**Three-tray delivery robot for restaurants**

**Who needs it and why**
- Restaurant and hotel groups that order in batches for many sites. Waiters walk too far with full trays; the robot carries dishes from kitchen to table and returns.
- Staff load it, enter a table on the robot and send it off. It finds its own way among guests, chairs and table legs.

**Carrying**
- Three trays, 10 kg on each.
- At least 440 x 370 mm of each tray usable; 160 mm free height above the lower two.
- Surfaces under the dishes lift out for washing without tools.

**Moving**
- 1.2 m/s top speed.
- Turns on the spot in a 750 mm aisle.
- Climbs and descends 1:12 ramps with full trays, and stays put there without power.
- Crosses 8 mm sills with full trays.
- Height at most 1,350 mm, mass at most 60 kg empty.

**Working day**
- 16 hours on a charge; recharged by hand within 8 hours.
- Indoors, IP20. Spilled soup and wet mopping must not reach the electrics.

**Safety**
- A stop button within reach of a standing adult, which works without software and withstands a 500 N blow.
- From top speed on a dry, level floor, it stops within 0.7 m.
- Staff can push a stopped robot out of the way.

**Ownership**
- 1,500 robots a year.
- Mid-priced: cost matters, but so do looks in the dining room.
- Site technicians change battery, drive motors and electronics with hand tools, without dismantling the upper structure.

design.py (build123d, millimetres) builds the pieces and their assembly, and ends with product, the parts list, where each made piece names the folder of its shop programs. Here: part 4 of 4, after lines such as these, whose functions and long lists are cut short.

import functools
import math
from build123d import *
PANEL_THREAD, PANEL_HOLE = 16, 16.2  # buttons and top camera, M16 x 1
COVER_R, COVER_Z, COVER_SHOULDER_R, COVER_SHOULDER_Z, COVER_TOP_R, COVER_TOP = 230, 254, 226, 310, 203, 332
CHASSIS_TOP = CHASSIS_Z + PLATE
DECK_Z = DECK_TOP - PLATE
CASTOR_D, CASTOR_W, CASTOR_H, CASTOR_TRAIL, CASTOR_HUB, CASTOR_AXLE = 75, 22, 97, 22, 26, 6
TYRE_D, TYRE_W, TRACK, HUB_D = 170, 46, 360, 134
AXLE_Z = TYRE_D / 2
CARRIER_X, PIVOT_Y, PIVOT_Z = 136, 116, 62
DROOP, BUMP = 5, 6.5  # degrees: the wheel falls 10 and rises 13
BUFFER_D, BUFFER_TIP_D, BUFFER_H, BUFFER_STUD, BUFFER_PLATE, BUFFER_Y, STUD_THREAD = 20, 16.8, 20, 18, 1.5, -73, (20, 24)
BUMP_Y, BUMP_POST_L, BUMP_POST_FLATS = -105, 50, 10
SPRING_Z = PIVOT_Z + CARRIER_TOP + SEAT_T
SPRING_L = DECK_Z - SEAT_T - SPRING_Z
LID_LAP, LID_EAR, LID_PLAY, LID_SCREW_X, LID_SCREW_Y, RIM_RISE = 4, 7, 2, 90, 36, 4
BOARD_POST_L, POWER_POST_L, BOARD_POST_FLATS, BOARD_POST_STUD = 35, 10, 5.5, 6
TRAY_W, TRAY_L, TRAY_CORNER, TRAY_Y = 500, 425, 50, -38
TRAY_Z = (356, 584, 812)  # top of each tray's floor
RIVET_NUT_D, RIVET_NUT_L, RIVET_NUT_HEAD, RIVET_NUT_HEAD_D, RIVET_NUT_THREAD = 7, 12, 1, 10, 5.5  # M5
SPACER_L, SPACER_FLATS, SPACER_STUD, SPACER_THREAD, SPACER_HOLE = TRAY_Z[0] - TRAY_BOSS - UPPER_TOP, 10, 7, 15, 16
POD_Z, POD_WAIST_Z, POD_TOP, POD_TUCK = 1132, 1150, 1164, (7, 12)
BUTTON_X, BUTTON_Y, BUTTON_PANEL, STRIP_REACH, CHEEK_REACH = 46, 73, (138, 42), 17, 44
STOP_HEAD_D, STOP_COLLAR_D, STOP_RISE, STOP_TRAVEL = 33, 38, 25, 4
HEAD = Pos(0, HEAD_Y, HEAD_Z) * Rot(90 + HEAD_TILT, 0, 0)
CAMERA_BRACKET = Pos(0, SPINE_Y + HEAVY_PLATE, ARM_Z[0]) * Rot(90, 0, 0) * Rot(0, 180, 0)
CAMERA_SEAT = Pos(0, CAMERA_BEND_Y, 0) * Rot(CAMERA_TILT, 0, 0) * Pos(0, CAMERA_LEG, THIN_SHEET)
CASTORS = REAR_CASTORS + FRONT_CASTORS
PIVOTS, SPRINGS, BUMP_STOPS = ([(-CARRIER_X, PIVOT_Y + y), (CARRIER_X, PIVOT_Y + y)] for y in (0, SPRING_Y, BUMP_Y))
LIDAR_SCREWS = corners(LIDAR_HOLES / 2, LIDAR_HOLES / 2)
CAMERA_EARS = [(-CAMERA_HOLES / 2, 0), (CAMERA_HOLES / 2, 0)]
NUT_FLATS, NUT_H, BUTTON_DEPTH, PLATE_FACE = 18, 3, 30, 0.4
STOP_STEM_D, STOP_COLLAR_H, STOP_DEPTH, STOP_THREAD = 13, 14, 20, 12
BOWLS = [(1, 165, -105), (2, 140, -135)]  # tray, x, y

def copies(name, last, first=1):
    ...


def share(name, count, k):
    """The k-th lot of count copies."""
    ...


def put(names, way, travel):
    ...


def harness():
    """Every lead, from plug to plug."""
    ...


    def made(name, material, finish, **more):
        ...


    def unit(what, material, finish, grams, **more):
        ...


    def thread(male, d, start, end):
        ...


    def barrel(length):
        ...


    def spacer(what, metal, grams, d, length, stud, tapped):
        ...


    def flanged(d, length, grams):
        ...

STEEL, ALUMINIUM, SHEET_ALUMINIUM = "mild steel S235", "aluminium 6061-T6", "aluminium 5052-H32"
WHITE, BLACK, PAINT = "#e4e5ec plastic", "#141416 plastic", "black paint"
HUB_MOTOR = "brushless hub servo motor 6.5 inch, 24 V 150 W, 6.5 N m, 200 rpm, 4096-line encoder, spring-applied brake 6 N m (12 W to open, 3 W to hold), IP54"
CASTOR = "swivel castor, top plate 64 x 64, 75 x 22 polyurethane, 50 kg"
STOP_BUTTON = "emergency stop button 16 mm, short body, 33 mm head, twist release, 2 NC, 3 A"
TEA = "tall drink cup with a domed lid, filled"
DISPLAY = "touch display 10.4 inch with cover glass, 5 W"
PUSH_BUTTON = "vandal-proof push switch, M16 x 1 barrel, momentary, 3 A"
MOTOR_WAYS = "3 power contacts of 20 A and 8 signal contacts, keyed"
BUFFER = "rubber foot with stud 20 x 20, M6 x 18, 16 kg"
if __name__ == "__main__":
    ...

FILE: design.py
    SCREWS = {  # machine screws carry a nylon locking patch; those of the axle clamps are drawn to 5 N m
        "ISO7380 M3x6": ["Board screw", "Camera screw", "Inlet screw"], "ISO7380 M3x8": ["Service screw", "Driver screw"], "ISO10642 M3x8": ["Frame screw"], "ISO7380 M3x10": ["Scanner screw"],
        "ISO7380 M4x6": ["Camera bracket screw"], "ISO7380 M4x25": ["Lid screw"], "CLINCH M4": ["Lid nut"],
        "ISO7380 M4x8": ["Guard screw", "Clip screw", "Skirt screw", "Cover screw", "Neck screw", "Rear cover screw"], "ISO7380 M4x10": ["Head screw"],
        "ISO7380 M5x16": ["Tray screw"], "ISO4762 M5x20": ["Clamp screw"],
        "ISO7380 M6x8": ["Castor screw"], "ISO7380 M6x12": ["Bridge screw", "Head bracket screw"], "ISO7380 M6x14": ["Root screw", "Pin screw"], "ISO7380 M6x16": ["Chassis screw", "Block screw", "Seat screw"],
        "ISO4762 M6x14": ["Foot bolt"], "ISO7089 M6": ["Foot washer"], "ISO2338 6x10": ["Dowel"],
        "TAPPING 2.9x9.5": ["Speaker screw", "Port screw", "Bezel screw"], "TAPPING 2.9x13": ["Column screw"],
        "STANDOFF M3x8": ["Standoff"], "INSERT M3x6": ["Frame insert"], "INSERT M4x6": ["Head insert"],
    }
    ABOVE, UNDER, REAR, FRONT, LEFT, RIGHT = (0, 0, 1), (0, 0, -1), (0, -1, 0), (0, 1, 0), (-1, 0, 0), (1, 0, 0)
    SCREEN_WAY = tuple(-Plane(HEAD).z_dir)
    BACK_WAY = tuple(Plane(HEAD).z_dir)
    LENS_WAY = Plane(CAMERA_BRACKET * CAMERA_SEAT).z_dir
    HANDS = ("left", "right")
    CASTOR_NAMES = [f"{end} {hand} castor" for end in ("rear", "front") for hand in HANDS]

    def stator(k):
        return [f"Hub motor stator-{k + 1}", f"Hub motor encoder-{k + 1}", f"Hub brake magnet-{k + 1}", *share("Hub bearing inner ring", 2, k)]

    def rotor(k):
        return [f"Hub motor rotor-{k + 1}", f"Hub motor magnets-{k + 1}", f"Hub brake disc-{k + 1}", f"Tyre-{k + 1}", *share("Hub bearing outer ring", 2, k)]

    def castor(n):
        return [f"Castor {part}-{n}" for part in ("plate", "fork", "wheel")]

    def buffer(kind, n):
        return [f"{kind} stop-{n}", f"{kind} stop stud-{n}"]

    def carrier(k):
        """What is fixed to the k-th carrier."""
        n = k + 1
        return [f"Wheel carrier-{n}", *share("Pivot bush", 2, k), f"Spring seat-{n}", f"Seat washer-{n}", f"Seat screw-{n}", *buffer("Rebound", n), f"Axle cap-{n}", *share("Clamp screw", 4, k), *stator(k)]

    def suspension(k):
        hand, n, outside, inside = HANDS[k], k + 1, (LEFT, RIGHT)[k], (RIGHT, LEFT)[k]
        return [
            {"group": f"{hand} carrier", "steps": [
                {"put": [f"Wheel carrier-{n}"]}, put(f"Pivot bush-{2 * k + 1}", LEFT, 20), put(f"Pivot bush-{2 * k + 2}", RIGHT, 20), put(buffer("Rebound", n), UNDER, 30),
                put(f"Spring seat-{n}", ABOVE, 15), put(f"Seat washer-{n}", ABOVE, 10), put(f"Seat screw-{n}", ABOVE, 25)]},
            {"group": f"{hand} module", "steps": [
                {"put": [f"Pivot block-{n}"]}, put(share("Dowel", 2, k), UNDER, 15), put(f"Dowel-{n + 4}", ABOVE, 15), put(f"Pivot pin-{n}", inside, 30), put(f"Pin screw-{2 * k + 1}", outside, 25),
                put(f"@{hand} carrier", inside, 45), put(f"Pin washer-{n}", inside, 10), put(f"Pin screw-{2 * k + 2}", inside, 25)]},
            put(f"@{hand} module", ABOVE, 30), put(share("Chassis screw", 2, k), UNDER, 25)]

    def bridge(name, k, *more):
        """A bridge with the k-th pair of castors under it and four pillars on it."""
        return {"group": name.lower(), "steps": [
            {"put": [f"{name}-1"]}, *more, put(share("Short pillar", 4, 1 - k), ABOVE, 20), put(share("Pillar screw", 4, 1 - k), UNDER, 30),
            put(castor(2 * k + 1), UNDER, 60), put(castor(2 * k + 2), UNDER, 60), put(share("Castor screw", 8, k), UNDER, 20)]}

    def hub_motor(k):
        return [put(stator(k) + rotor(k), UNDER, 180), put(f"Axle cap-{k + 1}", UNDER, 50), put(share("Clamp screw", 4, k), UNDER, 50),
                {"put": [f"Motor plug-{k + 1}"], "path": [[0, 0, -15], [0, 14, 0], [0, 0, -60]]}]

    def tray_arms(k):
        return [
            {"group": f"arms {k + 1}", "steps": [{"put": [f"Root plate-{k + 1}"]}, put(share("Tray arm", 2, k), REAR, 20), put(share("Arm plug", 2, k), REAR, 20), put(share("Rivet nut", 4, k), ABOVE, 20)]},
            put(f"@arms {k + 1}", REAR, 40), put(share("Root screw", 4, k), REAR, 20)]

    def slid_in(names, lift):
        return {"put": names, "path": [[0, 0, lift], [0, -500, 0]]}

    def through_hatch(names):
        return {"put": names, "path": [[0, 0, COVER_TOP + RIM_RISE - CHASSIS_TOP + 12], [0, -400, 0]]}

    SERVED_ON = [*zip(copies("Dinner plate", 3), range(3)), *zip(copies("Bowl", 2), (b[0] for b in BOWLS)), ("Cup-1", 0), ("Tall cup-1", 2), ("Tall cup-2", 2)]

    product = {
        "name": "Three-tray restaurant delivery robot",
        "yearly": 1500,
        "pieces": {
            **made("Skirt", "ABS", WHITE), **made("Drum", "ABS", WHITE), **made("Upper cover", "ABS", WHITE), **made("Charging cap", "TPE", "#dcdce0 plastic"),
            **made("Column rear cover", "ABS", BLACK), **made("Column front cover", "ABS", WHITE), **made("Neck", "ABS", BLACK), **made("Camera window", "PC", "clear"),
            **made("Head shell", "ABS", BLACK), **made("Bezel", "ABS", BLACK), **made("Button plate", "ABS", BLACK), **made("Screen frame", SHEET_ALUMINIUM, PAINT),
            **made("Tray", "PC-ABS", BLACK), **made("Mat", "silicone", "black rubber"),
            **made("Chassis plate", STEEL, PAINT), **made("Scanner deck", SHEET_ALUMINIUM, "aluminium"), **made("Upper deck", STEEL, PAINT),
            **made("Castor bridge", STEEL, PAINT), **made("Rear bridge", STEEL, PAINT), **made("Battery guard", STEEL, PAINT), **made("Battery lid", SHEET_ALUMINIUM, "aluminium"), **made("Battery pad", "foam", "dark grey foam"),
            **made("Service bracket", STEEL, PAINT), **made("Scanner gasket", "foam", "dark grey foam"), **made("Cable duct", "acetal (POM)", BLACK),
            **made("Short pillar", ALUMINIUM, "aluminium"), **made("Long pillar", ALUMINIUM, "aluminium"), **made("Slot post", "free-cutting steel 11SMnPb30", "dark grey paint"),
            **made("Pivot block", ALUMINIUM, "aluminium"), **made("Pivot pin", "hardened shaft steel", "chrome"), **made("Wheel carrier", ALUMINIUM, "aluminium"),
            **made("Axle cap", "alloy steel 42CrMo4", "zinc steel"), **made("Spring", "spring steel", "blackened steel"), **made("Spring seat", "acetal (POM)", BLACK),
            **made("Spine foot", STEEL, PAINT), **made("Upright", STEEL, PAINT), **made("Gusset", STEEL, PAINT), **made("Cross plate", STEEL, PAINT),
            **made("Root plate", STEEL, PAINT), **made("Tray arm", STEEL, PAINT), **made("Head bracket", "structural steel S355", PAINT), **made("Camera bracket", STEEL, PAINT),
            **made("Power board", "FR4", "green"), **made("Controller board", "FR4", "green"),
            "Hub motor stator": unit(HUB_MOTOR, "steel", "copper", 1530),
            "Hub motor encoder": unit(HUB_MOTOR, "FR4", "green", 12),
            "Hub motor rotor": unit(HUB_MOTOR, "aluminium", "aluminium", 730),
            "Hub brake magnet": unit(HUB_MOTOR, "steel", "zinc steel", 450),
            "Hub brake disc": unit(HUB_MOTOR, "phenolic laminate", "dark grey plastic", 12),
            "Hub motor magnets": unit(HUB_MOTOR, "steel", "nickel", 210),
            "Hub bearing inner ring": unit(HUB_MOTOR, "steel", "steel", 12),
            "Hub bearing outer ring": unit(HUB_MOTOR, "steel", "steel", 27),
            "Tyre": unit(HUB_MOTOR, "rubber", "black rubber", 470),
            "Castor plate": unit(CASTOR, "zinc steel", "zinc steel", 105),
            "Castor fork": unit(CASTOR, "zinc steel", "zinc steel", 135),
            "Castor wheel": unit(CASTOR, "polyurethane", "grey plastic", 95),
            "Pivot bush": unit("flanged composite bush 12 x 14 x 12, flange 20", "mild steel strip with sintered bronze and PTFE lining", "tin-plated steel", 4.88),
            **{f"{kind} stop": unit(BUFFER, "rubber", "black rubber", 5.92) for kind in ("Rebound", "Bump")},
            **{f"{kind} stop stud": unit(BUFFER, "zinc steel", "zinc steel", 6.35, threads=[thread(True, 6, (0, 0, 0), (0, 0, BUFFER_STUD))]) for kind in ("Rebound", "Bump")},
            "Bump post": unit("hexagon standoff M6 x 50, female-female, tapped 20 deep, 10 across flats, steel", "zinc steel", "zinc steel", 27,
                              threads=[thread(False, 6, (0, 0, 0), (0, 0, STUD_THREAD[0])), thread(False, 6, (0, 0, BUMP_POST_L), (0, 0, BUMP_POST_L - STUD_THREAD[0]))]),
            **{name: unit("large or penny washer ISO7093 M6, 18 x 1.6, zinc steel", "mild steel", "zinc steel", 2.79) for name in ("Pin washer", "Seat washer")},
            "Motor socket": unit(f"push-pull panel socket, M16 x 1 barrel, {MOTOR_WAYS}", "nickel brass", "nickel", 22, threads=barrel(-STOP_THREAD)),
            "Motor plug": unit(f"push-pull angled cable plug, {MOTOR_WAYS}", "PA6", "black plastic", 9),
            "Pillar screw": flanged(6, 12, 4.6), "Deck screw": flanged(6, 16, 5.3), "Post screw": flanged(8, 16, 10.8),
            "Battery": unit("LiFePO4 battery pack 25.6 V 35 Ah with protection board, thermistor, switch input, 40 A fused outlet and 7.5 A fused charging port", "ABS", "blue plastic", 8000),
            "Servo driver": unit("dual hub servo driver 24 V, 2 x 15 A rated, 2 x 30 A peak, CAN, quick-stop input", "aluminium", "dark grey paint", 420),
            "Navigation computer": unit("fanless navigation computer 12 V 12 W", "aluminium", "aluminium", 380),
            "Laser scanner": unit("360 degree laser scanner, 30 m, USB 5 V 2.5 W", "PC", "black plastic", 190, threads=[thread(False, 3, (*p, 0), (*p, 8)) for p in LIDAR_SCREWS]),
            "Depth camera": unit("depth camera 0.3 to 3 m, USB 5 V 2 W", "aluminium", "black plastic", 45, threads=[thread(False, 3, (*p, 0), (*p, 7)) for p in CAMERA_EARS]),
            "Top camera": unit("infrared camera in an M16 barrel, USB 5 V 1 W", "aluminium", "black plastic", 12, threads=barrel(-STOP_THREAD)),
            "Android board": unit("Android main board 12 V 4 W with amplifier, Wi-Fi and antenna", "FR4", "green", 85),
            "Display glass": unit(DISPLAY, "glass", "clear", 170),
            "Display panel": unit(DISPLAY, "steel", "#1b2a44 plastic", 210),
            "Speaker": unit("box loudspeaker 40 x 20, 8 ohm 2 W", "ABS", "black plastic", 12),
            "Service port": unit("USB-C panel socket on a lead", "PVC", "black plastic", 3),
            "Stop button body": unit(STOP_BUTTON, "stainless steel 304", "blackened steel", 38, threads=barrel(-STOP_THREAD)),
            "Stop button head": unit(STOP_BUTTON, "aluminium", "#d8283c plastic", 12),
            **{name: unit(PUSH_BUTTON, "stainless steel 304", "stainless steel", 16, threads=barrel(-15)) for name in ("Wake button", "Release button")},
            "Main switch": unit("vandal-proof push switch, M16 x 1 barrel, latching, 3 A", "aluminium", "black plastic", 12, threads=barrel(-15)),
            "Panel nut": unit("panel nut M16 x 1", "nickel brass", "nickel", 2.4, threads=[thread(False, PANEL_THREAD, (0, 0, 0), (0, 0, -NUT_H))]),
            "Charging inlet": unit("XLR panel socket, D size, without latch, 3 pins, 50 V, 16 A a pin", "zinc alloy, nickel plated", "nickel", 22),
            "Lead clip": unit("nylon cable clamp for 6 mm, M4 eye", "PA6", "black plastic", 0.6),
            "Loom clip": unit("nylon cable clamp for 12 mm, M4 eye", "PA6", "black plastic", 0.95),
            "Board post": spacer("male-female hexagon standoff M3 x 35 + 6, 5.5 across flats, brass", "brass", 7.8, 3, BOARD_POST_L, BOARD_POST_STUD, BOARD_POST_STUD),
            "Power post": spacer("male-female hexagon standoff M3 x 10 + 6, 5.5 across flats, brass", "brass", 2.23, 3, POWER_POST_L, BOARD_POST_STUD, BOARD_POST_STUD),
            "Cable tie": unit("cable tie 3.6 x 200, nylon, 180 N", "pa66", "black plastic", 0.9, flexible=True),
            "Rivet nut": unit("blind rivet nut M5, flat head, sheet 0.5-3, steel", "zinc steel", "zinc steel", 2, threads=[thread(False, 5, (0, 0, RIVET_NUT_THREAD - RIVET_NUT_L), (0, 0, -RIVET_NUT_L))]),
            "Arm plug": unit("domed tube plug for tube dia. 25.4", "HDPE", "black plastic", 5),
            "Tray spacer": spacer("hexagon standoff M5 x 80, male-female, 10 across flats, steel", "zinc steel", 53, 5, SPACER_L, SPACER_STUD, SPACER_THREAD),
            "Dinner plate": unit("oval melamine dinner plate", "melamine", "white plastic", 370, prop=True),
            "Bowl": unit("melamine rice bowl", "melamine", "white plastic", 135, prop=True),
            "Cup": unit("lidded drink cup, filled", "PP", "white plastic", 500, prop=True),
            "Tall cup": unit(TEA, "PP", "#b5523c plastic", 550, prop=True),
            "Dome lid": unit(TEA, "PET", "#eceaf0 plastic", 5, prop=True),
            **{name: {"bought": size} for size, names in SCREWS.items() for name in names},
        },
        "bodies": {
            "frame": ["Chassis plate-1"],
            **{f"{hand} carrier": carrier(k) for k, hand in enumerate(HANDS)},
            **{f"{hand} wheel": rotor(k) for k, hand in enumerate(HANDS)},
            **{f"{name} fork": [f"Castor fork-{k + 1}"] for k, name in enumerate(CASTOR_NAMES)},
            **{f"{name} wheel": [f"Castor wheel-{k + 1}"] for k, name in enumerate(CASTOR_NAMES)},
            "stop button": ["Stop button head-1"],
        },
        "joins": [
            *[[name, f"Wheel carrier-{k + 1}", "press"] for k in range(2) for name in share("Pivot bush", 2, k)],
            *[[name, f"Pivot block-{k + 1}", "press"] for k in range(2) for name in (*share("Dowel", 2, k), f"Dowel-{k + 5}")],
            *[[name, host, "press"] for k, host in enumerate(("Rear bridge-1", "Upper deck-1"), 3) for name in share("Dowel", 2, k)],
            *[[f"Motor plug-{n}", f"Motor socket-{n}", "snap"] for n in (1, 2)],
            *[[name, host, "press"] for kind, host in (("Standoff", "Head bracket-1"), ("Lid nut", "Scanner deck-1")) for name in copies(kind, 4)],  # they clinch into the sheet
            *[[name, host, "press"] for kind, host in (("Head insert", "Head shell-1"), ("Frame insert", "Bezel-1")) for name in copies(kind, 4)],  # knurled, and melted in
            *[[name, f"Tray arm-{2 * k + n // 2 + 1}", "crimp"] for k in range(2) for n, name in enumerate(share("Rivet nut", 4, k))],  # set with a rivet-nut tool
            *[[name, "Upright-2", "tie"] for name in copies("Cable tie", 2)],
            *[[f"Arm plug-{n}", f"Tray arm-{n}", "press"] for n in range(1, 5)],
            ["Charging cap-1", "Drum-1", "snap"],
            *[[f"{piece}-{n}", "Spine foot-1", "weld"] for piece in ("Upright", "Gusset") for n in (1, 2)],
            *[[f"Gusset-{n}", f"Upright-{n}", "weld"] for n in (1, 2)],
            *[[plate, f"Upright-{n}", "weld"] for plate in copies("Cross plate", 3) for n in (1, 2)],
            *[[arm, f"Root plate-{k + 1}", "weld"] for k in range(2) for arm in share("Tray arm", 2, k)],
            *[[name, "Battery-1", "glue"] for name in copies("Battery pad", 4)], ["Scanner gasket-1", "Scanner deck-1", "glue"],  # self-adhesive
            ["Camera window-1", "Column front cover-1", "glue"],
            ["Display glass-1", "Screen frame-1", "glue"],  # acrylic tape all round, which also keeps spills out
            *[[f"Mat-{n}", f"Tray-{n}", "rests"] for n in (1, 2, 3)],
            *[[name, f"Mat-{k + 1}", "rests"] for name, k in SERVED_ON],
        ],
        "joints": [
            *[{"name": f"{hand} suspension", "type": "hinge", "on": "frame", "moves": f"{hand} carrier", "at": [x, y, PIVOT_Z], "axis": LEFT, "range": [-DROOP, BUMP], "holds_by": "load"} for hand, (x, y) in zip(HANDS, PIVOTS)],
            *[{"name": f"{hand} wheel", "type": "hinge", "on": f"{hand} carrier", "moves": f"{hand} wheel", "at": [x * TRACK / 2, 0, AXLE_Z], "axis": LEFT} for hand, x in zip(HANDS, (-1, 1))],
            *[{"name": f"{name} swivel", "type": "hinge", "on": "frame", "moves": f"{name} fork", "at": [x, y, CASTOR_H], "axis": ABOVE} for name, (x, y) in zip(CASTOR_NAMES, CASTORS)],
            *[{"name": f"{name} wheel", "type": "hinge", "on": f"{name} fork", "moves": f"{name} wheel", "at": [x, y + CASTOR_TRAIL, CASTOR_D / 2], "axis": LEFT} for name, (x, y) in zip(CASTOR_NAMES, CASTORS)],
            {"name": "stop button", "type": "slide", "on": "frame", "moves": "stop button", "at": [-BUTTON_X, BUTTON_Y, POD_TOP], "axis": UNDER, "range": [0, STOP_TRAVEL], "holds_by": ["Stop button head-1", "Stop button body-1"]},
        ],
        "stops": [
            *[{"joint": f"{hand} suspension", "at": -DROOP, "between": [f"Rebound stop-{k + 1}", "Chassis plate-1"]} for k, hand in enumerate(HANDS)],
            *[{"joint": f"{hand} suspension", "at": BUMP, "between": [f"Wheel carrier-{k + 1}", f"Bump stop-{k + 1}"]} for k, hand in enumerate(HANDS)],
        ],
        "springs": [{"copy": f"Spring-{k + 1}", "from": ["frame", [x, y, SPRING_Z + SPRING_L]], "to": [f"{hand} carrier", [x, y, SPRING_Z]]} for k, (hand, (x, y)) in enumerate(zip(HANDS, SPRINGS))],
        # The driver's own limit is 135 rpm, the robot's rated 1.2 m/s.
        "drives": [{"joint": f"{hand} wheel", "by": [f"Hub motor stator-{k + 1}", f"Hub motor rotor-{k + 1}"], "rated": 6.5, "peak": 13, "speed": 810, "brake": True} for k, hand in enumerate(HANDS)],
        "rolls": {"along": FRONT, "wheels": [*[[f"{hand} wheel", f"Tyre-{k + 1}"] for k, hand in enumerate(HANDS)], *[[f"{name} wheel", f"Castor wheel-{k + 1}"] for k, name in enumerate(CASTOR_NAMES)]]},
        "tools": [{"on": f"Tray-{k + 1}", "at": [0, TRAY_Y, z], "payload_kg": 10} for k, z in enumerate(TRAY_Z)],
        "carries": [{"on": [f"Tray-{n}"], "newtons": 98} for n in (1, 2, 3)],
        # Rails: the pack gives 25.6 V through its protection board, which the main switch wakes, and its own 40 A fuse, ahead of every lead.
        #   Drive rail, 16 A rated and 31 A peak: relays K2 and K1 in series, to the servo driver on 4 mm2; the driver feeds each hub motor (7.8 A rated, 15.5 A peak) and its encoder by one lead, through the socket by the wheel.
        #   Brakes, 24 V coils, 0.55 A each from the pack for 0.3 s to open, then 0.25 A from the 12 V rail to hold: from the power board by a pair each to the same sockets, only while both relays are on or the release button is held.
        #   12 V, 3.1 A of the converter's 5 A: the brakes' hold, navigation computer (12 W, with scanner and depth camera on its USB) and Android board (display, speakers, top camera, wake button, service port).
        #   5 V, 0.3 A, from the power board: the controller, which commands the driver over CAN, within 0.6 m/s2 to start and 0.8 to stop, and reports to the computer over a serial lead. The blue lead is Ethernet to the head.
        #   Stop (yellow lead), without software: one NC contact is wired to the driver's quick-stop input, which brakes at 1.3 m/s2, all that keeps the rear castors down, in 0.9 s and 0.55 m from top speed;
        #     the other starts a timer that drops both relays and sets both brakes at 0.93 s.
        #   Charger: 29.2 V, 5 A, 7 hours, straight to the pack's own fused port, with the robot off. Its plug grounds pin 3, which holds both relays off.
        "cables": harness(),
        # Service: with the lowest tray off, four screws free the battery's lid; plugs and fuses lie under it, and the pack lifts out with the robot standing.
        #   Four more free the upper cover, which lifts over the tray's spacers and slides back: driver, computer, both boards and the plugs of all the column's leads then lie open.
        #   With the skirt off, each castor comes out downward on four screws, and so does each hub motor once its plug is pulled; four more, reached through the front bridge, free the scanner, which leaves through the slot.
        #   The column opens by its front cover, the head by the screen's frame.
        "order": [
            {"put": ["Chassis plate-1"]},
            *suspension(0), *suspension(1),
            bridge("Castor bridge", 1, put(copies("Motor socket", 2), UNDER, 30), put(copies("Panel nut", 6, 5), ABOVE, 25), put("Loom clip-1", ABOVE, 20), put("Clip screw-5", ABOVE, 15)),
            put("@castor bridge", ABOVE, 110), put(copies("Block screw", 4), ABOVE, 25),
            bridge("Rear bridge", 0, put(share("Dowel", 2, 3), UNDER, 15)),
            put("@rear bridge", ABOVE, 110), put(copies("Bridge screw", 4), UNDER, 20),
            *hub_motor(0), *hub_motor(1),
            put(copies("Long pillar", 2), ABOVE, 20), put(copies("Pillar screw", 10, 9), UNDER, 30),
            put("Battery guard-1", ABOVE, 150), put(copies("Guard screw", 4), UNDER, 15), put(copies("Lead clip", 4), ABOVE, 20), put(copies("Clip screw", 4), ABOVE, 15),
            {"group": "inlet", "steps": [{"put": ["Service bracket-1"]}, put("Charging inlet-1", REAR, 35), put(copies("Inlet screw", 2), REAR, 15)]},
            put("@inlet", REAR, 50), put(copies("Service screw", 2), UNDER, 15), put(copies("Spring", 2), ABOVE, 20),
            {"group": "scanner deck", "steps": [
                {"put": ["Scanner deck-1"]}, put(copies("Lid nut", 4), UNDER, 10), put("Laser scanner-1", ABOVE, 20), put(copies("Scanner screw", 4), UNDER, 20), put("Scanner gasket-1", ABOVE, 50),
                put(copies("Slot post", 4), ABOVE, 20), put(copies("Post screw", 4), UNDER, 30), put(copies("Spring seat", 4, 3), UNDER, 15), put(copies("Seat washer", 4, 3), UNDER, 10), put(copies("Seat screw", 4, 3), UNDER, 25),
                put(copies("Bump post", 2), UNDER, 15), put(copies("Deck screw", 10, 9), ABOVE, 25), put(buffer("Bump", 1), UNDER, 30), put(buffer("Bump", 2), UNDER, 30)]},
            put("@scanner deck", ABOVE, 30), put([*copies("Pillar screw", 12, 11), *copies("Deck screw", 8), *copies("Service screw", 4, 3)], ABOVE, 30),
            put("Skirt-1", UNDER, 70), put(copies("Skirt screw", 6), UNDER, 20),
            {"group": "drum", "steps": [{"put": ["Drum-1"]}, put("Main switch-1", ABOVE, 40), put("Panel nut-1", UNDER, 35)]},
            put("@drum", ABOVE, 215), put("Charging cap-1", REAR, 40), put(copies("Cable duct", 2), ABOVE, 30),
            {"group": "upper deck", "steps": [{"put": ["Upper deck-1"]}, put(share("Dowel", 2, 4), ABOVE, 15), put(copies("Loom clip", 5, 2), ABOVE, 20), put(copies("Clip screw", 9, 6), ABOVE, 15)]},
            put("@upper deck", ABOVE, 20), put(copies("Post screw", 8, 5), ABOVE, 30),
            {"group": "spine", "steps": [{"put": ["Spine foot-1"]}, put(copies("Upright", 2), ABOVE, 20), put(copies("Gusset", 2), (0, -1, 1), 20), put(copies("Cross plate", 3), REAR, 20)]},
            put("@spine", ABOVE, 30), put(copies("Foot washer", 6), ABOVE, 10), put(copies("Foot bolt", 6), ABOVE, 25), {"put": copies("Cable tie", 2), "in_place": "tied"},
            {"group": "depth camera", "steps": [{"put": ["Camera bracket-1"]}, put("Depth camera-1", LENS_WAY, 20), put(copies("Camera screw", 2), -LENS_WAY, 15)]},
            put("@depth camera", FRONT, 40), put(copies("Camera bracket screw", 2), FRONT, 15),
            *tray_arms(0), *tray_arms(1),
            {"group": "head bracket", "steps": [{"put": ["Head bracket-1"]}, put(copies("Standoff", 4), BACK_WAY, 15)]},
            put("@head bracket", REAR, 30), put(copies("Head bracket screw", 4), REAR, 20),
            put("Neck-1", REAR, 60), put(copies("Neck screw", 2), REAR, 35),
            put("Column rear cover-1", REAR, 400), put(copies("Rear cover screw", 4), REAR, 30),
            {"group": "front cover", "steps": [{"put": ["Column front cover-1"]}, put("Camera window-1", REAR, 60), put("Release button-1", FRONT, 40), put("Panel nut-7", REAR, 60)]},
            put("@front cover", FRONT, 60), put(copies("Column screw", 10), REAR, 30),
            slid_in(["Servo driver-1"], 10), put(copies("Driver screw", 4), ABOVE, 40),
            put(copies("Power post", 4), ABOVE, 20), put("Power board-1", ABOVE, 20), put(share("Board screw", 4, 1), ABOVE, 15),
            slid_in(["Navigation computer-1"], 10), put(copies("Board post", 4), ABOVE, 40), put("Controller board-1", ABOVE, 20), put(share("Board screw", 4, 0), ABOVE, 15),

            put(copies("Tray spacer", 4), ABOVE, 20), slid_in(["Upper cover-1"], TRAY_Z[0] - COVER_Z), put(copies("Cover screw", 4), ABOVE, 80),
            {"group": "battery", "steps": [{"put": ["Battery-1"]}, put(share("Battery pad", 2, 0), UNDER, 10), put(share("Battery pad", 2, 1), ABOVE, 10)]},
            through_hatch(["@battery"]), through_hatch(["Battery lid-1"]), slid_in(copies("Lid screw", 4), COVER_TOP + RIM_RISE - DECK_Z + 12),
            put("Button plate-1", ABOVE, 20), put(["Stop button body-1", "Stop button head-1"], ABOVE, 30), put("Top camera-1", ABOVE, 30), put(copies("Panel nut", 4, 3), UNDER, 18),
            {"group": "head shell", "steps": [
                {"put": ["Head shell-1"]}, put(copies("Head insert", 4), SCREEN_WAY, 20), put("Wake button-1", BACK_WAY, 40), put("Panel nut-2", SCREEN_WAY, 35),
                {"put": ["Service port-1"], "path": [[-5, 0, 0], [25 * way for way in SCREEN_WAY]]},
                put(copies("Speaker", 2), SCREEN_WAY, 25), put([*copies("Speaker screw", 4), *copies("Port screw", 2)], SCREEN_WAY, 25)]},
            put("@head shell", REAR, 150), put(copies("Head screw", 4), SCREEN_WAY, 20),
            put("Android board-1", SCREEN_WAY, 20), put(share("Board screw", 4, 2), SCREEN_WAY, 15),
            {"group": "bezel", "steps": [{"put": ["Bezel-1"]}, put(copies("Frame insert", 4), SCREEN_WAY, 15)]},
            put("@bezel", FRONT, 60), put(copies("Bezel screw", 4), SCREEN_WAY, 35),
            {"group": "screen", "steps": [{"put": ["Screen frame-1"]}, put(["Display glass-1", "Display panel-1"], BACK_WAY, 15)]},
            put("@screen", SCREEN_WAY, 20), put(copies("Frame screw", 4), SCREEN_WAY, 15),
            *[step for k in range(3) for step in (slid_in([f"Tray-{k + 1}"], 3), slid_in(share("Tray screw", 4, k), 40), slid_in([f"Mat-{k + 1}"], 15))],
            *[slid_in([f"Tall cup-{n}", f"Dome lid-{n}"], 15) for n in (2, 1)],
            *[slid_in([name], 15) for name, _ in SERVED_ON[:-2]],
        ],
        "show": [
            {"move": {f"{name} swivel": 180 for name in CASTOR_NAMES}, "seconds": 0.5},
            {"move": {"roll": 700}, "seconds": 2},
            {"light": True, "seconds": 0.8},
            {"move": {f"{name} swivel": 0 for name in CASTOR_NAMES}, "seconds": 0.5},
            {"move": {"roll": 0}, "seconds": 1.6},
            {"move": {"stop button": STOP_TRAVEL}, "seconds": 0.4},
        ],
        "spec": {"size": [500, 500, 1200], "grams": 50000, "volts": 25.6, "watts": 48, "run_hours": 16, "ip": 20},  # the mass, the mean power and the IP number are estimates
    }
